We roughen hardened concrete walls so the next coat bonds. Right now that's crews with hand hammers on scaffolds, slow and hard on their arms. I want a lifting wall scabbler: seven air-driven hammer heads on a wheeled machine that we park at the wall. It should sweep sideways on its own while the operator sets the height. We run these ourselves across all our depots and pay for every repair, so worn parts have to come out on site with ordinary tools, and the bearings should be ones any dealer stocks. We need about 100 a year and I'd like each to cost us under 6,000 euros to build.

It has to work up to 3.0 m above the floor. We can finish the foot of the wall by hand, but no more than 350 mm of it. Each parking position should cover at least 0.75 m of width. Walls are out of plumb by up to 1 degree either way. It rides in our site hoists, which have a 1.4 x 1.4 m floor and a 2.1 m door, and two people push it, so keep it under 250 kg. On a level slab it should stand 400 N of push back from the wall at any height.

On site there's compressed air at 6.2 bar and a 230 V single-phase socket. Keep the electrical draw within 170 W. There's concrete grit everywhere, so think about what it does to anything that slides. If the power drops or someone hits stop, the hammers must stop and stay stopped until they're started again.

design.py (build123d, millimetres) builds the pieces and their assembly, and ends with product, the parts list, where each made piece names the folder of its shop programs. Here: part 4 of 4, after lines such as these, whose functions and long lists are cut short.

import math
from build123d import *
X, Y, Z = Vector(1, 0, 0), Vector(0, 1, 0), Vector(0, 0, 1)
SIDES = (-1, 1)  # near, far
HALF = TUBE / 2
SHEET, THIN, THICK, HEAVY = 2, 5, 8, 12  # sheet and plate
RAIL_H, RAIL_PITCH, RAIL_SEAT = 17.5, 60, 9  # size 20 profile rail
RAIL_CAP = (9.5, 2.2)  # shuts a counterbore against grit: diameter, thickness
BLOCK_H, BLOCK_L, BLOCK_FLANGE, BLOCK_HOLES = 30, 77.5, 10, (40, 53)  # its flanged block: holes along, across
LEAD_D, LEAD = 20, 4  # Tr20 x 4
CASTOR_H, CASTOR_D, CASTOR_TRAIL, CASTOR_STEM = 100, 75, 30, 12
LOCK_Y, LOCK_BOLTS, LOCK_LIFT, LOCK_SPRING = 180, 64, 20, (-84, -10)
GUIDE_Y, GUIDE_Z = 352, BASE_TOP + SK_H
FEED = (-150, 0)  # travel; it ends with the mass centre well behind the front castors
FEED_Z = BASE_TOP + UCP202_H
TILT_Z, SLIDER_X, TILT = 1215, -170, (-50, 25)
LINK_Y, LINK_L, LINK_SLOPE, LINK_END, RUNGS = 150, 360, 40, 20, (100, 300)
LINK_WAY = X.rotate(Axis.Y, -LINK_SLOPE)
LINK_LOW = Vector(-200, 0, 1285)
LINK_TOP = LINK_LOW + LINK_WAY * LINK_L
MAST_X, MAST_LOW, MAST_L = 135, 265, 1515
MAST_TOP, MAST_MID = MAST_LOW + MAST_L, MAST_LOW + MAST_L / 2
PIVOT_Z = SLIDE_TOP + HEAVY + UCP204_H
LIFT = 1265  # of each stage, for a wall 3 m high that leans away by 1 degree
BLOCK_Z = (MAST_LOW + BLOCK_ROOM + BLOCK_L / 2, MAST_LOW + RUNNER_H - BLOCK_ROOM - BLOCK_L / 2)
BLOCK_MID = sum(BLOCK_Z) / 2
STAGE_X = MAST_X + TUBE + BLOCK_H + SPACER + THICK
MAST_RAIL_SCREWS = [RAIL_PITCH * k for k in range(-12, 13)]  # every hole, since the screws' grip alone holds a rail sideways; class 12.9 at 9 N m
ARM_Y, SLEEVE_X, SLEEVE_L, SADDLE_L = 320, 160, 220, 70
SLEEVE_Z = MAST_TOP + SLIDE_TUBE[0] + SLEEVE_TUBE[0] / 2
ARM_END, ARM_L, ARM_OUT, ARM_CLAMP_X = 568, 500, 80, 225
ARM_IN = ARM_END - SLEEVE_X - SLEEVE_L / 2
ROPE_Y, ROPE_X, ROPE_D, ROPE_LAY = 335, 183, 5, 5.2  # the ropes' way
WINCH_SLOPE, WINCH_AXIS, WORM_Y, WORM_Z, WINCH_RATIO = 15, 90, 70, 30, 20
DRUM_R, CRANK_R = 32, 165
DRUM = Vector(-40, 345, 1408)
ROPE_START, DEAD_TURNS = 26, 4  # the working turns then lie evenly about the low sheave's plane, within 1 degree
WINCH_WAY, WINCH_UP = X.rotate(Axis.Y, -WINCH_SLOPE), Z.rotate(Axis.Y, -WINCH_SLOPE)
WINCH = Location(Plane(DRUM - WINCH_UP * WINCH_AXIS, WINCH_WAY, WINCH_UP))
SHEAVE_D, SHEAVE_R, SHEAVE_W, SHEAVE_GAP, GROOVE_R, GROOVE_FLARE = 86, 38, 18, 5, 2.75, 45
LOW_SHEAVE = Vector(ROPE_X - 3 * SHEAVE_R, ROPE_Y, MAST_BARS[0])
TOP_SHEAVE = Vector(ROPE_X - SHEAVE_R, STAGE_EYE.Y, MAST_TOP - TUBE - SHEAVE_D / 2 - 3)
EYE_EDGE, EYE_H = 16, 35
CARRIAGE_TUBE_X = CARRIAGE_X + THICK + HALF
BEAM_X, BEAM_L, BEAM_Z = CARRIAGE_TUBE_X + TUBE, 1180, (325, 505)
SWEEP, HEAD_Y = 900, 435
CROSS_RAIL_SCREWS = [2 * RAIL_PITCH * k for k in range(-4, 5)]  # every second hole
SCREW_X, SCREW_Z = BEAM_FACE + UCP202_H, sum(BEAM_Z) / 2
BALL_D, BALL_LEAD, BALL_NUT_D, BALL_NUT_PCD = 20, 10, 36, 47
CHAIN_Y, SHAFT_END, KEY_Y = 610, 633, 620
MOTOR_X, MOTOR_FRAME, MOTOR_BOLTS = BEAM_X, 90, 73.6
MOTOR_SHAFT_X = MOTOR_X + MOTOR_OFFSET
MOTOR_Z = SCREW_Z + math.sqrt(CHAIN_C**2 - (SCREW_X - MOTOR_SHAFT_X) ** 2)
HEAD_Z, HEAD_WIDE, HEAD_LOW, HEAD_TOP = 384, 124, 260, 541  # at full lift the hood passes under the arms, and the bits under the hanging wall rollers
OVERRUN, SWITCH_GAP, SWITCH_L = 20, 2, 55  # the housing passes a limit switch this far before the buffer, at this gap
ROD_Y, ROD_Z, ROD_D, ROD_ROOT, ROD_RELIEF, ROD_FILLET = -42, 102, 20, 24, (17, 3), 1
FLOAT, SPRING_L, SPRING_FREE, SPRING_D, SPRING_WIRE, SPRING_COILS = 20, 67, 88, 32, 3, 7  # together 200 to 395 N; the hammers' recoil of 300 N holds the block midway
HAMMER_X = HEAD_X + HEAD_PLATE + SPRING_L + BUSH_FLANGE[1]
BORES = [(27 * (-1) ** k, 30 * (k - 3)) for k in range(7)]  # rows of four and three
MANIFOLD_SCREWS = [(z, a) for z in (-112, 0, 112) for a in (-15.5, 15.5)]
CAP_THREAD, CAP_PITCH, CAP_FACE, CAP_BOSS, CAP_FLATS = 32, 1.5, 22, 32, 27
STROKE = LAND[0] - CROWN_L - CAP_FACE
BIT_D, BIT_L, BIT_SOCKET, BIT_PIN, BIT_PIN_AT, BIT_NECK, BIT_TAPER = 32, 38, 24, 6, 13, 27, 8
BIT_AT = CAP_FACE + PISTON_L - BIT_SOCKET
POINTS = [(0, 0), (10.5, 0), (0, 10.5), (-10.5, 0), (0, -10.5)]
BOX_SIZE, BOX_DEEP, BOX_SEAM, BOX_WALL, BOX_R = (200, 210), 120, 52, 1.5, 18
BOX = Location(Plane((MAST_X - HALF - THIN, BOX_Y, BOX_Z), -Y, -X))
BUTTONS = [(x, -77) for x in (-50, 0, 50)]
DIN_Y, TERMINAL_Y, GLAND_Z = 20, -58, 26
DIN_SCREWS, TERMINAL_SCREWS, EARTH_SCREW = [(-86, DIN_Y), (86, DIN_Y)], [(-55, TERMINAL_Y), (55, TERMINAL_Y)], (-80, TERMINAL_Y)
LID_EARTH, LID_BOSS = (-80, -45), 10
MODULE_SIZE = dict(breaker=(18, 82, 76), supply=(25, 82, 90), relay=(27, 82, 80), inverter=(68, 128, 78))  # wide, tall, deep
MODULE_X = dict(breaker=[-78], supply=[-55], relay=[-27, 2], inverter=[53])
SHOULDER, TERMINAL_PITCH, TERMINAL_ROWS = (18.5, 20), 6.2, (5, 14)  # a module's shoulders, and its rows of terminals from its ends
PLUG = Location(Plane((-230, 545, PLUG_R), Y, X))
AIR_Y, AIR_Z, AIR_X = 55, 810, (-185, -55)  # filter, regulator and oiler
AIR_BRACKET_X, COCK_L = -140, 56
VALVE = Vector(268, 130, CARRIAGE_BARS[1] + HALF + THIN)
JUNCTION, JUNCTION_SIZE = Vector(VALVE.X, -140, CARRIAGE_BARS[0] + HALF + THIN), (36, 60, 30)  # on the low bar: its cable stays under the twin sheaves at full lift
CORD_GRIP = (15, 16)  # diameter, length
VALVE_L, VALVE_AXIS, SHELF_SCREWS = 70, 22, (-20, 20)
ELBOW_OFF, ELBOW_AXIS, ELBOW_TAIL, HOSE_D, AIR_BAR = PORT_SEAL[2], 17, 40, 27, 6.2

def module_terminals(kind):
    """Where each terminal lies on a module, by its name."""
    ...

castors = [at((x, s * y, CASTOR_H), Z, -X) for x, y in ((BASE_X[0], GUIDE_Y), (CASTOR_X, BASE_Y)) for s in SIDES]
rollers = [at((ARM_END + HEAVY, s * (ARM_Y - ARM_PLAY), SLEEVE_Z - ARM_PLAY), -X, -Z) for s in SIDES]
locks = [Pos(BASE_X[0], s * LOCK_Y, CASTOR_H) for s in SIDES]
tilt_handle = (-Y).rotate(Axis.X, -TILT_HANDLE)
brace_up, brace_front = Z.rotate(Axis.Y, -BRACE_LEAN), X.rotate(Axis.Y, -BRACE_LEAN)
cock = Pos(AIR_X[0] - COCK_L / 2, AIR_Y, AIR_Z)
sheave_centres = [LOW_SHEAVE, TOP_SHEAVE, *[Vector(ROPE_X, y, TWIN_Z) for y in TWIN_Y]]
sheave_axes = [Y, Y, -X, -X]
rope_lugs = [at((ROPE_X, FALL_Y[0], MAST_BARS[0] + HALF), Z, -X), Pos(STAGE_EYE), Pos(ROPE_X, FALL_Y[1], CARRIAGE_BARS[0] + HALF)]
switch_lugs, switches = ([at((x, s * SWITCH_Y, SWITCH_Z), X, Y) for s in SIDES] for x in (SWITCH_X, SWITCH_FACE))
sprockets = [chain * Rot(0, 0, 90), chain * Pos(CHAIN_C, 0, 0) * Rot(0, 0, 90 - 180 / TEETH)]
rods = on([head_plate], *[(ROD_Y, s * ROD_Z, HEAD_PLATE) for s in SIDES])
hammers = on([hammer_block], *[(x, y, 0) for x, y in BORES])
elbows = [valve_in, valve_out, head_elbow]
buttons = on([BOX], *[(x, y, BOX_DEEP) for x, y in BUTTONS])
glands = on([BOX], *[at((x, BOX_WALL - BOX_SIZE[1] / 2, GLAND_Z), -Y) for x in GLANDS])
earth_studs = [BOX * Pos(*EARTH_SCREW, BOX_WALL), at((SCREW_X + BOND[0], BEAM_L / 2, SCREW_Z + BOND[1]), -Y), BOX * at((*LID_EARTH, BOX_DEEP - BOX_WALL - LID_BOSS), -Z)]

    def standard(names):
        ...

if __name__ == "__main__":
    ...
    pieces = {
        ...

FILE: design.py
        **standard({
            "ISO4762 M4x12": ["Terminal strip screw"], "ISO4762 M5x8": ["Guard screw"], "ISO4762 M5x12": ["Shelf screw"], "ISO4762 M5x16": ["Bush screw"],
            "ISO4762 M5x20": ["Lead nut screw", "Mast rail screw", "Stage rail screw", "Cross rail screw"], "ISO4762 M5x35": ["Manifold screw"],
            "ISO4762 M6x16": ["Carriage screw", "Air unit screw"], "ISO4762 M6x20": ["Ball nut screw", "Support screw"],
            "ISO4762 M6x25": ["Housing screw"], "ISO4762 M6x30": ["Stage screw"], "ISO4762 M6x50": ["Feed bush screw", "Tilt bush screw"], "ISO4762 M6x60": ["Head screw"],
            "ISO4762 M8x25": ["Tilt shaft screw"], "ISO4762 M8x35": ["Stop screw"], "ISO4762 M10x30": ["Rod screw"],
            "ISO7380 M4x8": ["Lid screw"], "ISO7380 M5x8": ["DIN rail screw", "Earth screw"], "ISO7380 M5x10": ["Hood screw"],
            "ISO4017 M6x16": ["Motor screw"], "ISO4017 M8x16": ["Arm stop screw"], "ISO4017 M8x20": ["Arm clamp screw"], "ISO4017 M8x50": ["Floor lock bolt"],
            "ISO4017 M10x16": ["Winch bolt"], "ISO4017 M10x25": ["Tilt bearing bolt"],
            "ISO4017 M10x30": ["Pivot bearing bolt"], "ISO4017 M10x70": ["Feed bearing bolt", "Screw bearing bolt", "Strap bolt"],
            "ISO4026 M5x8": ["Sprocket set screw"], "ISO4026 M6x10": ["Handwheel set screw"],
            "ISO7040 M10": ["Feed bearing nut", "Screw bearing nut", "Strap nut", "Sheave axle nut"],
            "ISO4032 M10": ["Eye bolt nut"], "ISO4035 M8": ["Clamp lock nut"], "ISO4035 M10": ["Link nut"], "ISO4035 M12x1": ["Switch nut"],
            "ISO7089 M5": ["Guard washer", "Bush packing washer"], "ISO7089 M6": ["Feed bush washer", "Tilt bush washer", "Motor washer"], "ISO7089 M10": ["Feed bearing washer", "Pivot bearing washer", "Screw bearing washer"],
            "BEARING 6203": ["Sheave bearing inner ring", "Sheave bearing outer ring"], "ORING 42x2.5": ["Rear O-ring"], "ORING 38x2.5": ["Front O-ring"]}),
    }

    # ------------------------------------------------------------ order of assembly
    def n(name, count=1, first=1):
        return [f"{name}-{k}" for k in range(first, first + count)]

    def put(copies, way=None, travel=0, **more):
        return {"put": copies, **({"from": way, "travel": travel} if way is not None else {}), **more}

    def paired(copies, way, travel):
        """Odd copies come from against the way, even ones from along it."""
        return [put(copies[k::2], way * s, travel) for k, s in enumerate(SIDES)]

    def group(name, *steps):
        return {"group": name, "steps": list(steps)}

    def bearing_steps(name, way, travel):
        return [put([f"{name} bearing {part}-{k + 1}" for part in ("housing", "outer ring", "inner ring")] + n(f"{name} bearing grub screw", 2, 2 * k + 1), way * s, travel) for k, s in enumerate(SIDES)]

    def sheave_steps(k):
        way = sheave_axes[k - 1]
        return [group(f"sheave {k}", put([f"Sheave axle-{k}"]), put([f"Sheave-{k}"], way, 30), put([f"Sheave bearing inner ring-{k}", f"Sheave bearing outer ring-{k}"], way, 25),
                      put([f"Sheave circlip-{k}"], way, 15), put([f"Axle circlip-{k}"], way, 15)),
                put([f"@sheave {k}"], way, 30), put([f"Sheave axle nut-{k}"], -way, 25)]

    def screw_steps(name, screws, places, **more):
        return [put([f"{name} rail {part}-{k}" for k, z in enumerate(2 * screws, 1) if z in places], X, travel, **more) for part, travel in (("screw", 35), ("cap", 10))]

    def rail_steps(name):
        """The blocks are slid up their rails for the screws that lie under them."""
        covered = {z for z in MAST_RAIL_SCREWS for block in BLOCK_Z if abs(MAST_MID + z - block) < (BLOCK_L + RAIL_CAP[0]) / 2}
        return [*screw_steps(name, MAST_RAIL_SCREWS, set(MAST_RAIL_SCREWS) - covered),
                *screw_steps(name, MAST_RAIL_SCREWS, covered, aside={block: Z * RAIL_PITCH for block in n(f"{name} block", 4)})]

    def eye_steps(k):
        return [put([f"Eye bolt-{k}"], Z, 25), put([f"Eye bolt nut-{k}"], -Z, 15)]

    def hammer_steps(k):
        return [group(f"cartridge {k}", put([f"Cylinder liner-{k}"]), put([f"Wiper seal-{k}"], X, 15), put([f"Rear O-ring-{k}"], -X, 45), put([f"Front O-ring-{k}"], X, 45),
                      group(f"piston {k}", put([f"Piston-{k}"]), put([f"Piston seal-{k}"], -X, 10)), put([f"@piston {k}"], -X, 135), put([f"Liner cap-{k}"], -X, 25)),
                put([f"@cartridge {k}"], -X, 140), put([f"Liner circlip-{k}"], -X, 15),
                group(f"bit {k}", put([f"Bit-{k}"]), put(n("Carbide point", len(POINTS), len(POINTS) * (k - 1) + 1), X, 15)),
                put([f"@bit {k}"], X, 35), put([f"Bit pin-{k}"], Y * math.copysign(1, BORES[k - 1][0]), 40)]

    HAMMERS = range(1, len(BORES) + 1)
    link_normal = Z.rotate(Axis.Y, -LINK_SLOPE)
    sprocket_ways = [Plane(place).x_dir for place in sprockets]
    # The plug welds are dressed flush and the rails' seats left bare. Each rail is shimmed straight and level on its tube; the second of a pair is set from the first
    # with a gauge bar, and the blocks are tightened in their slots last, with the stage run to both ends. The shims aren't drawn
    # Each frame is welded and painted before anything is screwed to it; ropes, cables and hoses go in last, each hose with its clips already on it
    order = [
        put(n("Base rear bar")), put(n("Base side", 2), X, 50), put(n("Base front bar"), X, 50),
        put(n("Castor boss", 4) + n("Support boss", 8) + n("Crush tube M8", 4) + n("Crush tube M10", 4), Z, 50), put(n("Feed lock lug"), -X, 20), *paired(n("Base plug", 4), Y, 20),
        group("slide",
              put(n("Slide spine")), *paired(n("Slide bar", 2), X, 50), *paired(n("Slide side", 2), Y, 50), put(n("Bush pad", 4), -Z, 20), put(n("Feed nut bracket"), -Z, 20),
              put(n("Pivot pad", 2), Z, 20), put(n("Post", 2), Z, 50), put(n("Post tie"), X, 50), *paired(n("Brace", 2), Y, 80), put(n("Brace tie"), brace_front, 60),
              put(n("Air bracket"), -Y, 20), *paired(n("Cheek", 2), Y, 20), put(n("Tilt end plate", 2), Z, 90), put(n("Tilt stop", 2), Z, 40), put(n("Tilt lock lug"), X, 20),
              *paired(n("Slide plug", 4), X, 20), put(n("Post plug", 2), Z, 20), *paired(n("Tie plug", 2), Y, 20),
              put(n("Feed bush", 4), -Z, 20), put(n("Feed bush washer", 16), -Z, 10), put(n("Feed bush screw", 16), -Z, 60), put(n("Feed shaft", 2), -X, 680), *paired(n("Shaft support", 4)[::2], X, 35),
              *paired(n("Shaft support", 4)[1::2], X, 35), put(["Feed screw-1", "Feed nut-1"], -X, 420), put(n("Lead nut screw", 4), -X, 25), *bearing_steps("Feed", X, 130)),
        put(["@slide"], Z, 100), put(n("Support screw", 8), Z, 25),
        put(n("Feed bearing washer", 4), Z, 10), put(n("Feed bearing bolt", 4), Z, 80), put(n("Feed bearing nut", 4), -Z, 20),
        put(n("Castor head", 4) + n("Castor fork", 4) + n("Castor wheel", 4), -Z, 35),
        put(n("Floor lock body", 2) + n("Floor lock foot", 2) + n("Floor lock pedal", 2) + n("Floor lock spring", 2), -Z, 20), put(n("Floor lock bolt", 4), Z, 60),
        put(n("Feed handwheel"), -X, 45), put(["Handwheel set screw-1"], Y, 15), put(n("Feed lock knob"), Y, 35),
        group("slider",
              put(n("Slider plate")), put(n("Tilt nut bracket"), -Z, 20), put(n("Slider lug", 2), Z, 20), put(n("Tilt bush", 2), -Z, 20), put(n("Tilt bush washer", 8), -Z, 10), put(n("Tilt bush screw", 8), -Z, 60),
              put(n("Tilt shaft", 2), -X, 180), put(["Tilt screw-1", "Tilt nut-1"], -X, 200), put(n("Lead nut screw", 4, 5), -X, 25)),
        put(["@slider"], Z, 80), put(n("Tilt shaft shim", 2), Z, 30), *paired(n("Tilt shaft screw", 4), X, 35), *bearing_steps("Tilt", X, 120),
        put(n("Tilt bearing bolt", 2), -X, 35), put(n("Tilt bearing bolt", 2, 3), X, 35), put(n("Tilt handwheel"), -X, 45), put(["Handwheel set screw-2"], tilt_handle, 15),
        put(n("Tilt lock knob"), -Z, 45),
        group("mast",
              put(["Mast upright-1"]), put(n("Mast bar", 3), Y, 50), put(["Mast upright-2"], Y, 50), put(n("Upright strip", 2), Z, MAST_L),
              *paired(n("Pivot pin", 2), Y, 110), *paired(n("Mast cap", 4), Z, 20),
              put(n("Mast lug", 2), -X, 20), put(n("Low sheave lug") + n("Top sheave lug"), -Z, 20), put(["Rope keeper-1"], -Y, 40), put(["Rope lug-1"], Z, 20),
              put(n("Winch arm"), -X, 50), put(n("Winch plate"), WINCH_UP, 20), put(n("Box plate"), -X, 20), put(n("Winch arm plug"), -WINCH_WAY, 20),
              put(n("Mast rail", 2) + n("Mast block", 4), X, 40), *rail_steps("Mast"),
              *sheave_steps(2), *eye_steps(1), *bearing_steps("Pivot", -Y, 50)),
        put(["@mast"], X, 200),
        *[put(n(f"Pivot bearing {part}", 4)[k::2], path=[Z * rise, -X * s * 120]) for part, rise in (("washer", 5), ("bolt", 32)) for k, s in enumerate(SIDES)], *sheave_steps(1),
        group("ladder",
              put(["Link rail-1"]), put(n("Link rung", 2), Y, 40), put(["Link rail-2"], Y, 40), *paired(n("Link bush", 4), Y, 45), *paired(n("Link plug", 4), LINK_WAY, 20)),
        put(["@ladder"], link_normal, 100), *paired(n("Link pin", 4), Y, 65), *paired(n("Link nut", 4), -Y, 15),
        group("stage",
              put(["Stage upright-1"]), put(n("Stage low bar") + n("Stage top bar"), Y, 50), put(["Stage upright-2"], Y, 50), put(n("Upright strip", 2, 3), Z, MAST_L), *paired(n("Stage cap", 4), Z, 20),
              put(n("Stage plate", 2) + n("Twin sheave lug"), -X, 20), put(n("Rope keeper", 2, 2), -X, 40), put(["Rope lug-2"], -Z, 20), put(n("Saddle", 2), Z, 30), put(n("Sleeve", 2), Z, 30),
              *paired(n("Clamp weld nut", 2), Y, 10), *paired(n("Clamp weld nut", 2, 3), -Y, 10), *sheave_steps(3), *sheave_steps(4), *eye_steps(2)),
        put(n("Block spacer", 4), X, 20), put(["@stage"], X, 250), put(n("Stage screw", 16), X, 40),
        put(n("Stage rail", 2) + n("Stage block", 4), X, 40), *rail_steps("Stage"),
        group("carriage",
              put(["Carriage upright-1"]), put(n("Carriage bar", 2), Y, 50), put(["Carriage upright-2"], Y, 50), put(n("Crush tube M10", 4, 9), X, 50), put(n("Carriage plate", 2), -X, 20),
              put(n("Carriage rope lug") + n("Shelf", 2), Z, 20), *paired(n("Carriage plug", 4), Z, 20), *eye_steps(3),
              put(n("Solenoid valve") + n("Solenoid coil") + n("Junction box"), Z, 20), put(n("Shelf screw", 4), -Z, 20),
              *paired(n("Sealing ring", 2, 3), -Y, 10), *paired(n("Hose elbow", 2), -Y, 20)),
        put(["@carriage"], X, 150), put(n("Carriage screw", 16), X, 25),
        group("rail",
              put(["Beam-1"]), put(n("End post", 2) + n("Strap", 2), Z, 50), put(["Beam-2"], Z, 50), put(n("Crush tube M10", 4, 5), X, 50), put(n("Beam strip", 2), -Y, BEAM_L),
              put(n("Buffer lug", 2) + n("Switch lug", 2), X, 30), put(n("Motor plate"), Y, 20),
              *paired(n("Beam plug", 3), Y, 20), *paired(n("Buffer", 2), -Y, 20), put(n("Switch nut", 4)[::2], X, 15), put(n("Limit switch", 2), -X, 30), put(n("Switch nut", 4)[1::2], -X, 45),
              put(n("Cross rail", 2) + n("Head block", 2), X, 40), *screw_steps("Cross", CROSS_RAIL_SCREWS, CROSS_RAIL_SCREWS),
              group("ball screw", put(n("Ball screw") + n("Ball nut")), put(n("Nut housing"), -Y, 1080), put(n("Lock washer M6", 4), Y, 10), put(n("Ball nut screw", 4), Y, 30),
                    *bearing_steps("Screw", Y, 90)),
              put(["@ball screw"], path=[-Y * 48, X * 90]), put(n("Screw bearing washer", 4), X, 10), put(n("Screw bearing bolt", 4), X, 80), put(n("Screw bearing nut", 4), -X, 20),
              put(n("Gear motor") + n("Gear motor shaft"), -Y, 55), put(n("Motor washer", 4), Y, 10), put(n("Motor screw", 4), Y, 25),
              *[put([f"Key-{k + 1}"], way, 10) for k, way in enumerate(sprocket_ways)], put(n("Sprocket", 2), Y, 35),
              *[put([f"Sprocket set screw-{k + 1}"], way, 12) for k, way in enumerate(sprocket_ways)],
              put(n("Chain"), in_place="opened"), put(n("Chain guard"), Y, 55), put(n("Guard washer", 2), Y, 60), put(n("Guard screw", 2), Y, 60),
              put(["Earth ring terminal-2"], -Y, 10), put(["Earth screw-2"], -Y, 20)),
        put(["@rail"], X, 100), put(n("Strap bolt", 4), X, 85), put(n("Strap nut", 4), path=[-X * 16, Z * 300]),
        group("head plate", put(n("Head plate")), put(n("Float rod", 2), X, 20), put(n("Lock washer M10", 2), -X, 10), put(n("Rod screw", 2), -X, 35)),
        put(n("Riser", 2), X, 20), put(["@head plate"], X, 40), put(n("Lock washer M6", 12, 5), X, 10),
        put(n("Head screw", 8), X, 70), put(n("Housing screw", 4), X, 35), put(n("Rebound washer", 4)[::2], X, 125), put(n("Float spring", 2), X, 165),
        group("hammer block",
              put(n("Hammer block")), *paired(n("Float bush", 4), X, 35), *[put(n("Bush packing washer", 6)[k::3], X, 10) for k in range(3)], put(n("Bush washer", 2), X, 10), put(n("Bush screw", 2), X, 25), *[step for k in HAMMERS for step in hammer_steps(k)],
              put(n("Manifold gasket"), Y, 10), put(n("Manifold"), Y, 10), put(n("Lock washer M5", len(MANIFOLD_SCREWS)), Y, 10),
              put(n("Manifold screw", len(MANIFOLD_SCREWS)), Y, 45), put(["Sealing ring-5"], Y, 10), put(["Hose elbow-3"], Y, 20)),
        put(["@hammer block"], X, 100), put(n("Rebound washer", 4)[1::2], X, 15), put(n("Stop washer", 2), X, 10), put(n("Lock washer M8", 2), X, 10), put(n("Stop screw", 2), X, 45),
        put(n("Hood"), Z, 280), *paired(n("Hood screw", 4), Y, 15),
        *[step for k in (1, 2) for step in (
            group(f"arm {k}", put([f"Arm-{k}"]), put([f"Arm plate-{k}"], X, 20), put([f"Arm plug-{k}"], -X, 20), put([f"Wall roller {part}-{k}" for part in ("head", "fork", "wheel")], X, 35)),
            put([f"@arm {k}"], X, 220))],
        *paired(n("Clamp lock nut", 2), Y, 10), *paired(n("Arm clamp screw", 2), Y, 25), *paired(n("Arm stop screw", 2), -Y, 25),
        put(n("Winch frame") + n("Winch drum") + n("Winch crank"), WINCH_UP, 30), put(n("Winch bolt", 4), WINCH_UP, 22),
        group("air", put(n("Air unit")), put(n("Ball valve body") + n("Ball valve lever"), -X, 20), *paired(n("Sealing ring", 2), X, 10), *paired(n("Hose tail", 2), X, 20)),
        put(["@air"], -Y, 20), put(n("Air unit screw", 2), Y, 25),
        *[step for part in ("Hose end", "Hose clip") for step in (*paired(n(part, 2), X, 35), put(n(part, 3, 3), -Z, 35))],
        put(n("Box base"), -X, 20), put(n("DIN rail") + n("Terminal strip") + n("Earth ring terminal"), -X, 80),
        put(n("DIN rail screw", 2) + n("Terminal strip screw", 2) + n("Earth screw"), -X, 80),
        put(n("Breaker") + n("Power supply") + n("Relay", 2) + n("Inverter"), -X, 80), put(n("Cable gland", 3), -Z, 20), put(n("Gland nut", 3), Z, 10),
        group("lid", put(n("Box lid") + n("Box window")), put(n("Button barrel", 3) + n("Start button", 2) + n("Stop button"), -X, 25), put(n("Button contacts", 3), X, 80),
              put(["Earth ring terminal-3"], X, 70), put(["Earth screw-3"], X, 70)),
        put(["@lid"], -X, 70), *paired(n("Lid screw", 2), Z, 15), put(n("Mains plug"), Z, 40),
    ]

    # ------------------------------------------------------------ what moves as one
    def every(steps):
        return [copy for step in steps for copy in (every(step["steps"]) if "steps" in step else step["put"]) if copy[0] != "@"]

    def of(*names):
        """The copies named, and all copies of the pieces named."""
        return [copy for copy in every(order) if copy in names or copy.rpartition("-")[0] in names]

    def sheave_seats(*numbers):
        return [f"{name}-{k}" for k in numbers for name in ("Sheave axle", "Sheave axle nut", "Sheave bearing inner ring", "Axle circlip")]

    bodies = {
        "base": of("Base rear bar"),
        "slide": of("Slide side", "Slide bar", "Slide spine", "Slide plug", "Bush pad", "Pivot pad", "Feed nut bracket", "Feed bush", "Feed bush washer", "Feed bush screw",
                    "Feed nut", *n("Lead nut screw", 4), "Post", "Post tie", "Post plug", "Tie plug", "Brace", "Brace tie", "Cheek", "Tilt end plate", "Tilt stop", "Air bracket",
                    "Tilt shaft", "Tilt shaft shim", "Tilt shaft screw", "Tilt bearing housing", "Tilt bearing outer ring", "Tilt bearing bolt",
                    "Pivot bearing housing", "Pivot bearing outer ring", "Pivot bearing washer", "Pivot bearing bolt", "Air unit", "Air unit screw", "Ball valve body",
                    *n("Hose tail", 2), *n("Sealing ring", 2), *n("Hose end", 2), *n("Hose clip", 2), "Tilt lock lug", "Tilt lock knob"),
        "feed screw": of("Feed screw", "Feed bearing inner ring", "Feed bearing grub screw", "Feed handwheel", "Handwheel set screw-1"),
        "tilt screw": of("Tilt screw", "Tilt bearing inner ring", "Tilt bearing grub screw", "Tilt handwheel", "Handwheel set screw-2"),
        "slider": of("Slider plate", "Tilt nut bracket", "Slider lug", "Tilt bush", "Tilt bush washer", "Tilt bush screw", "Tilt nut", *n("Lead nut screw", 4, 5), *n("Link pin", 2), *n("Link nut", 2)),
        "ladder": of("Link rail", "Link rung", "Link bush", "Link plug"),
        "mast": of("Mast upright", *n("Upright strip", 2), *n("Link nut", 2, 3),
                   "Mast bar", "Mast cap", "Pivot pin", "Pivot bearing inner ring", "Pivot bearing grub screw", "Mast lug", *n("Link pin", 2, 3), "Low sheave lug", "Top sheave lug",
                   "Rope lug-1", "Rope keeper-1", "Eye bolt-1", "Eye bolt nut-1", *sheave_seats(1, 2), "Winch arm", "Winch arm plug", "Winch plate", "Winch frame", "Winch bolt",
                   "Mast rail", "Mast rail screw", "Mast rail cap", "Box plate", "Box base", "Box lid", "Box window", "Lid screw", "DIN rail", "DIN rail screw", "Breaker", "Power supply", "Relay",
                   "Inverter", "Terminal strip", "Terminal strip screw", "Earth ring terminal-1", "Earth screw-1", "Earth ring terminal-3", "Earth screw-3",
                   "Cable gland", "Gland nut", "Button barrel", "Button contacts"),
        "drum": of("Winch drum"),
        "crank": of("Winch crank"),
        "stage": of("Stage upright", *n("Upright strip", 2, 3), "Clamp weld nut", "Clamp lock nut",
                    "Stage low bar", "Stage top bar", "Stage cap", "Stage plate", "Block spacer", "Stage screw", "Mast block", "Twin sheave lug", *n("Rope keeper", 2, 2),
                    "Rope lug-2", "Eye bolt-2", "Eye bolt nut-2", *sheave_seats(3, 4), "Stage rail", "Stage rail screw", "Stage rail cap", "Saddle", "Sleeve", "Arm clamp screw", "Arm stop screw"),
        "carriage": of("Carriage plate", "Carriage screw", "Stage block", "Carriage upright", "Carriage bar", "Carriage plug", "Carriage rope lug", "Eye bolt-3", "Eye bolt nut-3", *n("Crush tube M10", 8, 5),
                       "Shelf", "Solenoid valve", "Solenoid coil", "Junction box", "Shelf screw", *n("Hose elbow", 2), "Beam", "End post", "Strap", "Strap bolt", "Strap nut", "Beam plug",
                       "Buffer lug", "Switch lug", "Buffer", "Limit switch", "Switch nut", "Cross rail", "Cross rail screw", "Cross rail cap", "Screw bearing housing", "Screw bearing outer ring",
                       "Screw bearing washer", "Screw bearing bolt", "Screw bearing nut", "Motor plate", "Gear motor", "Motor washer", "Motor screw", "Chain", "Chain guard", "Guard screw",
                       "Earth ring terminal-2", "Earth screw-2", *n("Sealing ring", 2, 3), *n("Hose end", 2, 3), *n("Hose clip", 2, 3), "Beam strip", "Guard washer"),
        "ball screw": of("Ball screw", "Screw bearing inner ring", "Screw bearing grub screw", "Key-1", "Sprocket-1", "Sprocket set screw-1"),
        "motor shaft": of("Gear motor shaft", "Key-2", "Sprocket-2", "Sprocket set screw-2"),
        "head": of("Head block", "Riser", "Nut housing", "Ball nut", "Ball nut screw", "Head plate", "Head screw", "Housing screw", "Float rod", "Rod screw", "Float spring",
                   "Rebound washer", "Stop washer", "Stop screw", "Hood", "Hood screw", "Lock washer M6", "Lock washer M8", "Lock washer M10"),
        "hammer block": of("Hammer block", "Float bush", "Bush packing washer", "Bush washer", "Bush screw", "Manifold gasket", "Manifold", "Manifold screw", "Hose elbow-3", "Sealing ring-5", "Hose end-5", "Hose clip-5", "Lock washer M5",
                           "Cylinder liner", "Liner cap", "Rear O-ring", "Front O-ring", "Wiper seal", "Liner circlip"),
        **{f"hammer {k}": [f"Piston-{k}", f"Piston seal-{k}", f"Bit-{k}", f"Bit pin-{k}", *n("Carbide point", len(POINTS), len(POINTS) * (k - 1) + 1)] for k in HAMMERS},
        **{f"sheave {k}": [f"Sheave-{k}", f"Sheave bearing outer ring-{k}", f"Sheave circlip-{k}"] for k in range(1, 5)},
        **{f"arm {k}": [f"Arm-{k}", f"Arm plate-{k}", f"Arm plug-{k}", f"Wall roller head-{k}"] for k in (1, 2)},
        **{f"{name.lower()} {part} {k}": [f"{name} {part}-{k}"] for name, count in (("Castor", 4), ("Wall roller", 2)) for k in range(1, count + 1) for part in ("fork", "wheel")},
        **{f"floor lock {k}": [f"Floor lock foot-{k}", f"Floor lock pedal-{k}"] for k in (1, 2)},
        "valve lever": of("Ball valve lever"),
        "start near": ["Start button-2"], "stop": ["Stop button-1"], "start far": ["Start button-1"],
    }

    def joined(kind, firsts, seconds):
        """Pairs in turn; the shorter list is repeated."""
        return [[firsts[k % len(firsts)], seconds[k % len(seconds)], kind] for k in range(max(len(firsts), len(seconds)))]

    def twice(copies, times=2):
        return [copy for copy in copies for _ in range(times)]

    welds = [
        ("Base side", "Base rear bar"), ("Base side", "Base front bar"),
        ("Slide bar-1", "Slide side"), ("Slide bar-2", "Slide side"), ("Slide spine", "Slide bar"), ("Bush pad", "Slide side"),
        ("Pivot pad", "Slide side"), ("Pivot pad", "Slide bar-2"), ("Feed nut bracket", "Slide spine"), ("Post", "Slide bar-1"), ("Post tie", "Post"),
        ("Brace", "Post tie"), ("Brace", "Slide bar-2"), ("Brace tie", "Brace"), ("Cheek", "Post"), ("Tilt end plate-1", "Cheek"), ("Tilt end plate-2", "Cheek"), ("Tilt stop", "Tilt end plate-2"), ("Air bracket", "Post-2"),
        ("Tilt nut bracket", "Slider plate"), ("Slider lug", "Slider plate"), ("Link rung-1", "Link rail"), ("Link rung-2", "Link rail"), ("Link bush", "Link rail"),
        ("Mast bar", "Mast upright-1"), ("Mast bar", "Mast upright-2"), ("Pivot pin", "Mast upright"), ("Mast lug", "Mast bar-2"), ("Low sheave lug", "Mast bar-1"), ("Top sheave lug", "Mast bar-3"),
        ("Rope keeper-1", "Low sheave lug"), ("Rope lug-1", "Mast bar-1"), ("Winch arm", "Mast upright-2"), ("Winch plate", "Winch arm"), ("Box plate", "Mast upright-1"), ("Box plate", "Mast bar-3"),
        ("Stage low bar", "Stage upright"), ("Stage top bar", "Stage upright"), ("Stage plate", "Stage upright"), ("Twin sheave lug", "Stage top bar"),
        ("Rope keeper-2", "Twin sheave lug"), ("Rope keeper-3", "Twin sheave lug"), ("Rope lug-2", "Stage low bar"), ("Saddle", "Stage top bar"), ("Sleeve", "Saddle"), ("Arm plate", "Arm"),
        ("Carriage bar-1", "Carriage upright"), ("Carriage bar-2", "Carriage upright"), ("Carriage plate", "Carriage upright"), ("Carriage rope lug", "Carriage bar-1"),
        ("Shelf-1", "Carriage bar-2"), ("Shelf-2", "Carriage bar-1"),
        ("End post", "Beam-1"), ("End post", "Beam-2"), ("Strap", "Beam-1"), ("Strap", "Beam-2"), ("Buffer lug", "Beam-2"), ("Switch lug", "Beam-1"), ("Motor plate", "Beam-2"), ("Motor plate", "End post-2"),
        ("Beam strip", "Beam"), ("Clamp weld nut", "Sleeve"), ("Feed lock lug", "Base rear bar"), ("Tilt lock lug", "Tilt end plate-2"),
    ]

    def numbered(name):
        return sorted(of(name), key=lambda copy: int(copy.rpartition("-")[2]))

    base_bars = n("Base rear bar") + n("Base front bar")
    # Seams are MAG welds whose beads aren't drawn; the strips are plug-welded through the tubes' walls
    # Screws in tapped holes that have neither lock washer nor lock nut are set with thread locker
    joins = [
        *[pair for a, b in welds for pair in joined("weld", numbered(a), numbered(b))],
        *joined("weld", n("Castor boss", 4), twice(n("Base rear bar")) + n("Base side", 2)),
        *joined("weld", n("Support boss", 8), twice(base_bars, 4)), *joined("weld", n("Crush tube M8", 4), n("Base rear bar")),
        *joined("weld", n("Crush tube M10", 12), twice(base_bars + n("End post", 2)) + 2 * n("Carriage upright", 2)),
        *joined("weld", n("Upright strip", 4), n("Mast upright", 2) + n("Stage upright", 2)),
        *joined("weld", n("Mast cap", 4), twice(n("Mast upright", 2))), *joined("weld", n("Stage cap", 4), twice(n("Stage upright", 2))),
        *joined("press", n("Base plug", 4), twice(base_bars)), *joined("press", n("Slide plug", 4), twice(n("Slide side", 2))),
        *joined("press", n("Post plug", 2), n("Post", 2)), *joined("press", n("Tie plug", 2), n("Post tie")), *joined("press", n("Link plug", 4), twice(n("Link rail", 2))),
        *joined("press", n("Winch arm plug"), n("Winch arm")), *joined("press", n("Arm plug", 2), n("Arm", 2)),
        *joined("press", n("Carriage plug", 4), twice(n("Carriage upright", 2))), *joined("press", n("Beam plug", 3), ["Beam-1", "Beam-1", "Beam-2"]),
        *[pair for name, screws in (("Mast", MAST_RAIL_SCREWS), ("Stage", MAST_RAIL_SCREWS), ("Cross", CROSS_RAIL_SCREWS))
          for pair in joined("press", n(f"{name} rail cap", 2 * len(screws)), twice(n(f"{name} rail", 2), len(screws)))],
        *joined("clamp", n("Shaft support", 4), n("Feed shaft", 2)),
        *joined("press", n("Hose end", 5), n("Hose tail", 2) + n("Hose elbow", 3)), *joined("clamp", n("Hose clip", 5), n("Hose end", 5)),
        *[pair for ring in ("Rear O-ring", "Front O-ring") for pair in joined("press", n(ring, len(BORES)), n("Cylinder liner", len(BORES)))],  # stretched onto their grooves' roots
        *joined("press", n("Sheave bearing outer ring", 4), n("Sheave", 4)), *joined("press", n("Float bush", 4), n("Hammer block")),  # pushed in by hand; the float springs keep the rear two in, screws the front two
        *joined("press", n("Rebound washer", 4), twice(n("Float rod", 2))),
        *joined("press", n("Wiper seal", len(BORES)), n("Cylinder liner", len(BORES))), *joined("press", n("Bit pin", len(BORES)), n("Bit", len(BORES))),
        *joined("solder", n("Carbide point", len(BORES) * len(POINTS)), twice(n("Bit", len(BORES)), len(POINTS))),  # silver-brazed by induction
        *joined("snap", n("Piston seal", len(BORES)), n("Piston", len(BORES))),  # the ring is sprung over the crown and then floats in its groove
        *joined("snap", of("Breaker", "Power supply", "Relay", "Inverter"), n("DIN rail")),
    ]

    # ------------------------------------------------------------ motion
    def joint(name, kind, parent, child, point, axis, span=None, **more):
        return {"name": name, "type": kind, "on": parent, "moves": child, "at": Vector(point), "axis": Vector(axis), **({"range": span} if span else {}), **more}

    def castor_joints(name, parent, place, **more):
        frame, swivel, wheel = Plane(place), f"{name[0]} fork {name[1]}", f"{name[0]} wheel {name[1]}"
        axle = frame.from_local_coords((CASTOR_TRAIL, 0, CASTOR_D / 2 - CASTOR_H))
        return [joint(swivel, "hinge", parent, swivel, frame.origin, frame.z_dir, **more), joint(wheel, "hinge", swivel, wheel, axle, frame.y_dir)]

    def stops(name, span, low, high):
        return [{"joint": name, "at": end, "between": pair} for end, pair in zip(span, (low, high))]

    TRAVERSE = (-SWEEP / 2 - HEAD_Y, SWEEP / 2 - HEAD_Y)
    SCREWED, CRANKED = 360 / LEAD, WINCH_RATIO * math.degrees(1 / DRUM_R)  # degrees of a handwheel and of the crank for each mm
    worm_centre = Plane(WINCH).from_local_coords((0, WORM_Y, WORM_Z))
    joints = [
        # A star knob is slackened before its handwheel is turned, and is drawn tight
        joint("feed handwheel", "hinge", "base", "feed screw", (0, 0, FEED_Z), -X, [SCREWED * v for v in FEED], holds_by=["Feed lock knob-1", "Feed screw-1"]),
        joint("feed", "slide", "base", "slide", (0, 0, GUIDE_Z), X, FEED, holds_by=["Feed screw-1", "Feed nut-1"]),
        joint("tilt handwheel", "hinge", "slide", "tilt screw", (SLIDER_X, 0, TILT_Z), -X, [SCREWED * v for v in TILT], holds_by=["Tilt lock knob-1", "Tilt screw-1"]),
        joint("tilt", "slide", "slide", "slider", (SLIDER_X, 0, TILT_Z), X, TILT, holds_by=["Tilt screw-1", "Tilt nut-1"]),
        joint("ladder", "hinge", "slider", "ladder", LINK_LOW, Y),
        joint("mast pivot", "hinge", "slide", "mast", (MAST_X, 0, PIVOT_Z), Y),
        joint("lift", "slide", "mast", "stage", (MAST_X + HALF + RAIL_H, 0, BLOCK_MID), Z, (0, LIFT)),
        joint("winch drum", "hinge", "mast", "drum", DRUM, -Y),
        joint("winch crank", "hinge", "mast", "crank", worm_centre, -WINCH_WAY, (0, CRANKED * LIFT), holds_by=["Winch drum-1", "Winch crank-1"]),
        joint("carriage lift", "slide", "stage", "carriage", (STAGE_X + HALF + RAIL_H, 0, BLOCK_MID), Z, (0, LIFT)),
        joint("traverse", "slide", "carriage", "head", (SCREW_X, HEAD_Y, SCREW_Z), Y, TRAVERSE),
        joint("ball screw", "hinge", "carriage", "ball screw", (SCREW_X, 0, SCREW_Z), Y),
        joint("motor", "hinge", "carriage", "motor shaft", (MOTOR_SHAFT_X, CHAIN_Y, MOTOR_Z), Y),
        joint("float", "slide", "head", "hammer block", (HAMMER_X, HEAD_Y + ROD_Y, HEAD_Z), X, (-FLOAT, 0)),
        # At work the wall stops each bit about 18 into its stroke; in free air the crown meets the first land
        *[joint(f"hammer {k}", "slide", "hammer block", f"hammer {k}", hammers[k - 1].position, X, (0, STROKE)) for k in HAMMERS],
        *[joint(f"sheave {k + 1}", "hinge", parent, f"sheave {k + 1}", sheave_centres[k], sheave_axes[k]) for k, parent in enumerate(twice(["mast", "stage"]))],
        *[joint(f"arm {k}", "slide", "stage", f"arm {k}", (SLEEVE_X, s * ARM_Y, SLEEVE_Z), X, (-ARM_IN, ARM_OUT), holds_by=[f"Arm clamp screw-{k}", f"Arm-{k}"]) for k, s in enumerate(SIDES, 1)],
        # Each castor's brake locks wheel and swivel, and its pedal is drawn in one with the fork
        *[j for k, place in enumerate(castors, 1) for j in castor_joints(("castor", k), "base", place)],
        *[j for k, place in enumerate(rollers, 1) for j in castor_joints(("wall roller", k), f"arm {k}", place, holds_by=[f"Wall roller head-{k}", f"Wall roller fork-{k}"])],
        # A floor lock's pedal turns aside into its slot to latch the pad up; only the lift is given
        *[joint(f"floor lock {k}", "slide", "base", f"floor lock {k}", place.position, Z, (0, LOCK_LIFT)) for k, place in enumerate(locks, 1)],
        joint("air cock", "hinge", "slide", "valve lever", cock.position, Z, (0, 90), holds_by=["Ball valve body-1", "Ball valve lever-1"]),
        *[joint(name, "slide", "mast", name, place.position, X, (0, 4)) for name, place in zip(("start far", "stop", "start near"), buttons)],
    ]
    couples = [
        {"follows": "feed", "drive": "feed handwheel", "ratio": 1 / SCREWED, "between": ["Feed nut-1", "Feed screw-1"], "unit": True},
        {"follows": "tilt", "drive": "tilt handwheel", "ratio": 1 / SCREWED, "between": ["Tilt nut-1", "Tilt screw-1"], "unit": True},
        {"follows": "winch drum", "drive": "winch crank", "ratio": 1 / WINCH_RATIO, "between": ["Winch drum-1", "Winch crank-1"], "unit": True},
        {"follows": "lift", "drive": "winch drum", "ratio": WINCH_RATIO / CRANKED, "cable": True},
        {"follows": "carriage lift", "drive": "lift", "ratio": 1, "cable": True},
        {"follows": "ball screw", "drive": "traverse", "ratio": -360 / BALL_LEAD, "between": ["Ball screw-1", "Ball nut-1"], "unit": True},
        {"follows": "motor", "drive": "ball screw", "between": ["Sprocket-2", "Sprocket-1"], "belt": "Chain-1"},
    ]

    # ------------------------------------------------------------ ropes, hoses and cables
    def cable(d, finish, *stations):
        """Each station is a body, a point and, if it must run so, a direction; otherwise the cable bisects its two legs there."""
        points = [Vector(station[1]) for station in stations]
        legs = [(b - a).normalized() for a, b in zip(points, points[1:])]
        ways = [Vector(station[2]) if len(station) > 2 else legs[k - 1] + legs[k] for k, station in enumerate(stations)]
        return {"d": d, "finish": finish, "through": [[station[0], point, way.normalized()] for station, point, way in zip(stations, points, ways)]}

    def via(body, *points):
        return [(body, point) for point in points]

    def wrap(body, centre, axis, start, radius, angles, climb=0):
        """Stations on a wheel, turning about the axis from the direction start."""
        spokes = [start.rotate(Axis((0, 0, 0), axis), a) for a in angles]
        return [(body, centre + spoke * radius + axis * climb * a / 360, axis.cross(spoke)) for spoke, a in zip(spokes, angles)]

    def hank(x, drop, spread):
        """One turn of spare cable that hangs on the tilt handwheel's shaft."""
        return [("slide", (x - 2, 32, TILT_Z - 25), Z), ("slide", (x, -10, TILT_Z + 20), -Y),
                *via("slide", (x + 0.12 * spread, -0.75 * spread, TILT_Z - 0.2 * drop), (x + 0.3 * spread, -spread, TILT_Z - 0.65 * drop),
                     (x + 0.15 * spread, -0.5 * spread, TILT_Z - drop), (x - 8, 20, TILT_Z - 0.7 * drop))]

    def boxed(x, y, z):
        return Plane(BOX).from_local_coords((x, y, z))

    def strip(way, row=1):
        return boxed(8 * way - 52, TERMINAL_Y + 5.5 * row, BOX_WALL + 14)

    def terminal(kind, name, k=0):
        x, y = module_terminals(kind)[name]
        return boxed(MODULE_X[kind][k] + x, DIN_Y + y, BOX_WALL + MODULE_SIZE[kind][2] - SHOULDER[1] - 2)

    def relay(k, name):
        return terminal("relay", name, k)

    def contact(k, dx):
        return boxed(BUTTONS[k][0] + dx, BUTTONS[k][1] + 13, BOX_DEEP - BOX_WALL - 48)

    def wire(colour, a, b):
        """From one terminal that faces the lid to another: a low arch, or over the modules' fronts if it goes from one shoulder to the other."""
        way, middle = Vector(0, b.Y - a.Y, b.Z - a.Z), boxed(0, DIN_Y, BOX_DEEP - 22)
        if (a.Z - middle.Z) * (b.Z - middle.Z) < 0:
            crest = [Vector(middle.X, p.Y, p.Z) + way * s / 8 for p, s in ((a, 1), (b, -1))]
        else:
            crest = [Vector(min(a.X, b.X) - 8 - way.length / 10, (a.Y + b.Y) / 2, (a.Z + b.Z) / 2)]
        return cable(2.4, f"{colour} plastic", ("mast", a, -X), *[("mast", point, way) for point in crest], ("mast", b, X))

    def links(colour, *ends):
        """A wire from each terminal to the next."""
        return [wire(colour, a, b) for a, b in zip(ends, ends[1:])]

    def button_wire(a, b):
        """From a button's contact block, whose terminals face the back of the box, to a terminal that faces the lid."""
        return cable(2.4, "red plastic", ("mast", a, X), ("mast", a + Vector(9, 0, 7), Z), ("mast", (a.X - 6, (a.Y + b.Y) / 2, a.Z + 15)), ("mast", b - Vector(14, 0, 7), Z), ("mast", b, X))

    def leave_box(k, way):
        gland = glands[k].position
        return [("mast", strip(way, -1) + Vector(0, 0, -5), -Z), ("mast", gland + Z * 12, -Z), ("mast", gland - Z * 26, -Z)]

    def switch_lead(s):
        tail, box = switches[SIDES.index(s)].position - X * SWITCH_L, JUNCTION + Vector(s * 6, -JUNCTION_SIZE[1] / 2, 14)
        under = BEAM_Z[0] - HALF - 7
        return cable(4.5, "black rubber", ("carriage", tail, -X), ("carriage", tail + Vector(-18, 0, -22), -Z), ("carriage", (tail.X - 4, tail.Y, under + 16)),
                     ("carriage", (BEAM_X, tail.Y - s * 30, under), -Y * s), ("carriage", (BEAM_X, box.Y - 40 + s * 70, under), -Y * s),
                     ("carriage", (CARRIAGE_TUBE_X, box.Y - 40 + s * 8, 280), -X), ("carriage", (box.X, box.Y - 40 + s * 8, 305), Z), ("carriage", box, Y))

    eyes = [place.position + Z * (THICK + EYE_H) for place in rope_lugs]
    motor_box = Vector(MOTOR_X, BEAM_L / 2 - 120, MOTOR_Z + MOTOR_FRAME / 2 + 28)
    coil_plug = VALVE + Vector(24, -13, 2 * VALVE_AXIS + 25)
    supply_tail, valve_tail, head_tail = ((place * Pos(ELBOW_TAIL, 0, ELBOW_AXIS)).position for place in elbows)
    cord_grip = JUNCTION + Vector(-JUNCTION_SIZE[0] / 2 - CORD_GRIP[1], 0, JUNCTION_SIZE[2] / 2)
    # 230 V, 0.8 A: the three-core cord (strip 1 L, 2 N, 3 and 4 earth) feeds the 6 A breaker, and that the 24 V 1 A power supply and the inverter.
    # Motor: 60 W, three phases of 0.5 A from the inverter (strip 5 to 7, earth on 8) by a four-core cable, whose earth is bonded to the rail.
    # When a bit catches, the inverter trips at 150 N on the head, before the drive can push the raised mast over sideways; the trip stays live on the 0.4 s ramps.
    # 24 V, 0.5 A: the stop button's break contact feeds the inverter's STO input and, over its ready contact, both start buttons and the relays' poles 1, 3 and 4.
    # A start button pulls in its relay (the first runs the head far, the second near), which holds by its own 21-24 behind the other's break contact 11-12.
    # Either relay's 31-34 feeds the solenoid valve (0.33 A) and both limit switches (strip 10, 0 V on 9); its 41-44 gives the inverter FWD or REV.
    # The diode in the valve's plug lies across the coil, cathode to 24 V, and keeps the coil's kick off the limit switches and the STO input
    # A limit switch pulls in the relay that leads away from it (strip 11, 12), which drops the other. Stop, a trip or a power cut drops both until a start button is pressed.
    # The four-core control cable hangs in a loop behind the mast and reaches the junction box, and from there the valve and both limit switches.
    # Each rope ends in a thimble and pressed ferrule on its eye bolt, which aren't drawn
    cables = [
        cable(ROPE_D, "grey steel", ("drum", DRUM + Y * (ROPE_START + 3) + X * 20, X), *wrap("mast", DRUM + Y * ROPE_START, Y, X, DRUM_R, range(0, DEAD_TURNS * 360 + 1, 90), -ROPE_LAY),
              *wrap("mast", LOW_SHEAVE, -Y, -X, SHEAVE_R, range(0, 181, 45)), *wrap("mast", TOP_SHEAVE, Y, -X, SHEAVE_R, range(0, 181, 45)), ("stage", eyes[1], -Z)),
        cable(ROPE_D, "grey steel", ("mast", eyes[0], Z), *wrap("stage", sheave_centres[2], -X, -Y, SHEAVE_R, (0, 45, 90)), *wrap("stage", sheave_centres[3], -X, Z, SHEAVE_R, (0, 45, 90)),
              ("carriage", eyes[2], -Z)),
        cable(HOSE_D, "#55565a rubber", ("slide", (AIR_X[0] - COCK_L - 10, AIR_Y, AIR_Z), -X), ("slide", (-330, AIR_Y, AIR_Z + 2), -X),
              *via("base", (-560, AIR_Y, 790), (-785, AIR_Y, 685), (-970, AIR_Y, 450), (-1080, AIR_Y, 140)), ("base", (-1250, AIR_Y, HOSE_D / 2), -X)),
        cable(HOSE_D, "black rubber", ("slide", (AIR_X[1] + 10, AIR_Y, AIR_Z), X), ("slide", (AIR_X[1] + 40, AIR_Y, AIR_Z), X),
              *via("slide", (70, 110, 740), (35, 200, 560), (-30, 320, 350), (-40, 470, 270)),
              *via("base", (-45, 620, 100), (-40, 800, HOSE_D / 2), (50, 980, HOSE_D / 2), (230, 1010, HOSE_D / 2), (380, 860, 30), (400, 660, 150)),
              *via("carriage", (370, 470, 235), (320, 290, 225)), ("carriage", (VALVE.X - 4, supply_tail.Y + 4, 300), Z), ("carriage", supply_tail + Z * 26, Z)),
        cable(HOSE_D, "black rubber", ("carriage", valve_tail + Z * 26, -Z), ("carriage", (VALVE.X - 2, valve_tail.Y, 310), -Z), *via("carriage", (330, 100, 228), (470, 240, 190)),
              ("head", (head_tail.X - 8, head_tail.Y - 90, 175)), ("hammer block", head_tail - Z * 110, Z), ("hammer block", head_tail + Z * 26, Z)),
        cable(8, "black rubber", *leave_box(0, 2), *via("mast", (62, -218, 1508)), *via("ladder", (22, -160, 1503), (-69, -60, 1425), (-138, -25, 1367)),
              *via("slide", (-240, 0, 1310), (-315, -12, 1268), (-352, -34, 1195), (-360, -25, 1090), (-398, -20, 950)),
              *via("base", (-392, 0, 790), (-398, 10, 620), (-398, 100, 370), (-400, 250, 200), (-385, 410, 135), (-330, 515, 45)), ("base", PLUG.position, X)),
        cable(8, "#c9c9c4 plastic", *leave_box(1, 7), *via("mast", (50, -280, 1310), (36, -280, 1080), (0, -280, 845)),
              *via("slide", (-34, -270, 615), (-85, -250, 425), (-150, -230, 290), (-217, -200, 245), (-278, -150, 245), (-304, -100, 275), (-300, -40, 440), (-360, -25, 780)),
              *hank(-345, 350, 130), *hank(-337, 240, 90), *hank(-329, 330, 220), *hank(-321, 300, 190),
              *via("slide", (-300, 70, 1060), (-250, 190, 960), (-120, 350, 760), (40, 460, 700)), ("carriage", (240, 470, 785)), ("carriage", motor_box + Vector(-30, 0, 85)), ("carriage", motor_box, -Z)),
        cable(7, "#8d8e8c plastic", *leave_box(2, 11), *via("mast", (78, -270, 1380), (90, -245, 1000), (92, -250, 600), (88, -255, 320), (85, -205, 256), (88, -155, 320), (98, -142, 410), (135, -140, 440)),
              ("carriage", cord_grip + Vector(-50, 0, 35)), ("carriage", cord_grip, X)),
        cable(4.5, "black rubber", ("carriage", JUNCTION + Vector(0, JUNCTION_SIZE[1] / 2, 14), Y), ("carriage", (VALVE.X + 6, -85, 400), Z), ("carriage", (VALVE.X + 6, -40, VALVE.Z + 10)),
              ("carriage", coil_plug - Y * 30, Y), ("carriage", coil_plug, Y)),
        *[switch_lead(s) for s in SIDES],
        cable(2.4, "#8fb028 plastic", ("mast", strip(3, -1), -X), ("mast", boxed(-52, TERMINAL_Y - 14, 30)), ("mast", boxed(EARTH_SCREW[0] + 2, TERMINAL_Y - 16, 12)),
              ("mast", boxed(EARTH_SCREW[0], TERMINAL_Y - 5, BOX_WALL + 1.5), Z)),
        cable(2.4, "#8fb028 plastic", ("mast", strip(4, -1), -X), *via("mast", boxed(-50, TERMINAL_Y + 14, 45), boxed(-76, TERMINAL_Y - 12, 70), boxed(LID_EARTH[0], LID_EARTH[1] - 18, 96)),
              ("mast", boxed(LID_EARTH[0], LID_EARTH[1] - 5, BOX_DEEP - BOX_WALL - LID_BOSS - 1.5), Z)),
        cable(2.4, "#8fb028 plastic", ("carriage", motor_box + Vector(25, 10, -14), X), *via("carriage", motor_box + Vector(52, 45, -20)),
              ("carriage", earth_studs[1].position + Vector(0, -8, 25)), ("carriage", earth_studs[1].position + Vector(0, -1.5, 5), -Z)),
        *links("#8fb028", strip(3), strip(4), strip(8), terminal("inverter", "PE")),
        *[lead for colour, core, way in (("brown", "L", 1), ("blue", "N", 2)) for lead in (
            wire(colour, strip(way), terminal("breaker", f"{core}-in")), *links(colour, terminal("breaker", f"{core}-out"), terminal("supply", core), terminal("inverter", core)))],
        *[wire("black", terminal("inverter", phase), strip(way)) for way, phase in enumerate("UVW", 5)],
        # Stop circuit, and the 24 V and 0 V lines
        button_wire(contact(1, -9), terminal("supply", "+24")), button_wire(contact(1, 9), terminal("inverter", "STO")), wire("red", terminal("inverter", "STO"), terminal("inverter", "ready-in")),
        cable(2.4, "red plastic", ("mast", terminal("inverter", "ready-out"), -X), ("mast", terminal("inverter", "ready-out") + Vector(-14, 14, -2), Y),
              ("mast", relay(1, "41") + Vector(-13, -1, -14), Z), ("mast", relay(1, "41"), X)),
        *links("red", *[relay(k, pole) for k in (1, 0) for pole in ("41", "31", "11")]),
        *links("blue", terminal("supply", "0V"), relay(0, "A2"), relay(1, "A2"), terminal("inverter", "COM"), strip(9)),
        # Start, hold and interlock, direction, and reversing at the limit switch
        *[lead for k, direction in enumerate(("FWD", "REV")) for lead in (
            button_wire(contact(2 * k, -9), relay(k, "11")), button_wire(contact(2 * k, 9), relay(k, "A1")),
            wire("red", relay(1 - k, "12"), relay(k, "21")), *links("red", relay(k, "A1"), relay(k, "24"), strip(11 + k)), wire("red", relay(k, "44"), terminal("inverter", direction)))],
        # Valve and limit switches
        *links("red", relay(0, "34"), relay(1, "34"), strip(10)),
    ]

    def blows(stroke):
        return {f"hammer {k}": STROKE * ((k + stroke) % 2) for k in HAMMERS}

    product = {
        "name": "Lifting pneumatic wall scabbler, seven heads",
        "yearly": 100,
        "pieces": pieces,
        "bodies": bodies,
        "joins": joins,
        "joints": joints,

        "stops": [
            *stops("feed", FEED, ["Feed bush-1", "Shaft support-1"], ["Feed bush-3", "Shaft support-3"]),
            *stops("tilt", TILT, ["Tilt bush-1", "Tilt end plate-1"], ["Tilt bush-1", "Tilt stop-1"]),
            *stops("lift", (0, LIFT), ["Stage plate-1", "Mast cap-1"], ["Stage plate-1", "Mast cap-2"]),
            *stops("carriage lift", (0, LIFT), ["Carriage plate-1", "Stage cap-1"], ["Carriage plate-1", "Stage cap-2"]),
            *stops("traverse", TRAVERSE, ["Head block-2", "Buffer-1"], ["Head block-2", "Buffer-2"]),
            *stops("float", (-FLOAT, 0), ["Float bush-1", "Rebound washer-1"], ["Float bush-2", "Rebound washer-2"]),
            *[stop for k in (1, 2) for stop in stops(f"arm {k}", (-ARM_IN, ARM_OUT), [f"Arm plate-{k}", f"Sleeve-{k}"], [f"Arm-{k}", f"Arm stop screw-{k}"])],
            *[stop for k in HAMMERS for stop in stops(f"hammer {k}", (0, STROKE), [f"Piston-{k}", f"Liner cap-{k}"], [f"Piston-{k}", f"Cylinder liner-{k}"])],
        ],
        "loops": [{"between": ["ladder", "mast"], "at": LINK_TOP, "axis": Y}],
        "couples": couples,
        "springs": [
            *[{"copy": f"Float spring-{k}", "from": ["head", rod.position], "to": ["hammer block", rod.position + X * SPRING_L]} for k, rod in enumerate(rods, 1)],
            *[{"copy": f"Floor lock spring-{k}", "from": ["base", lock.position + Z * LOCK_SPRING[1]], "to": [f"floor lock {k}", lock.position + Z * LOCK_SPRING[0]]} for k, lock in enumerate(locks, 1)],
        ],
        "drives": [
            {"joint": "traverse", "by": ["Gear motor-1", "Gear motor shaft-1"], "rated": 550, "peak": 800, "speed": 75},
            # The hammers cycle by their own ports, about 2,200 times a minute with 1 J a blow, and the solenoid valve switches all seven at once
            *[{"joint": f"hammer {k}", "by": [f"Cylinder liner-{k}", f"Piston-{k}"], "rated": 45, "peak": 235, "speed": 2000} for k in HAMMERS],
        ],
        "tools": [{"on": "Hammer block-1", "at": [HAMMER_X + BIT_AT + BIT_L, HEAD_Y, HEAD_Z], "payload_kg": 0}],
        "cables": cables,
        "order": order,
        "show": [
            {"move": {"feed handwheel": -100 * SCREWED, "tilt handwheel": -30 * SCREWED}, "seconds": 0.6},
            {"move": {"feed handwheel": 0, "tilt handwheel": 0}, "seconds": 0.6},
            *[{"move": {"traverse": -110 * k, "float": -FLOAT / 2, **blows(k)}, "seconds": 0.2, "steady": True} for k in range(1, 9)],
            {"move": {"winch crank": 650 * CRANKED}, "seconds": 1.6},
            *[{"move": {"traverse": -110 * k, **blows(k)}, "seconds": 0.2, "steady": True} for k in range(7, -1, -1)],
            {"move": {"feed handwheel": -40 * SCREWED, "float": 0}, "seconds": 0.4},
        ],
        # The floating block's full thrust; it is wheeled with the mast down and the feed wound in, and the upper wall is worked with the feed wound out
        "carries": [{"on": ["Hammer block-1"], "newtons": 400, "way": -X}],
        "spec": {
            "grams": 203000,
            "volts": 230,
            "watts": 170,
            "work": [
                {"drive": "winch crank", "by": "arm", "out": "lift", "travel": LIFT},
                {"drive": "tilt handwheel", "by": "hand", "out": "tilt", "travel": TILT[1] - TILT[0]},
                {"drive": "feed handwheel", "by": "hand", "out": "feed", "travel": FEED[1] - FEED[0], "newtons": 400},
            ],
            "flows": [
                {"of": "air", "bar": AIR_BAR, "in": (AIR_X[0] - COCK_L - 30, AIR_Y, AIR_Z), "out": (AIR_X[1] + 30, AIR_Y, AIR_Z), "open": {"air cock": 0}, "shut": {"air cock": 90}, "bore": 12},
                *[{"of": "air", "bar": AIR_BAR, "in": head_tail + Z * 5, "out": hammers[k - 1].position + X * (CAP_FACE + 10), "open": {f"hammer {k}": 0}, "shut": {f"hammer {k}": STROKE}, "bore": 2.5} for k in HAMMERS],
            ],
        },
    }
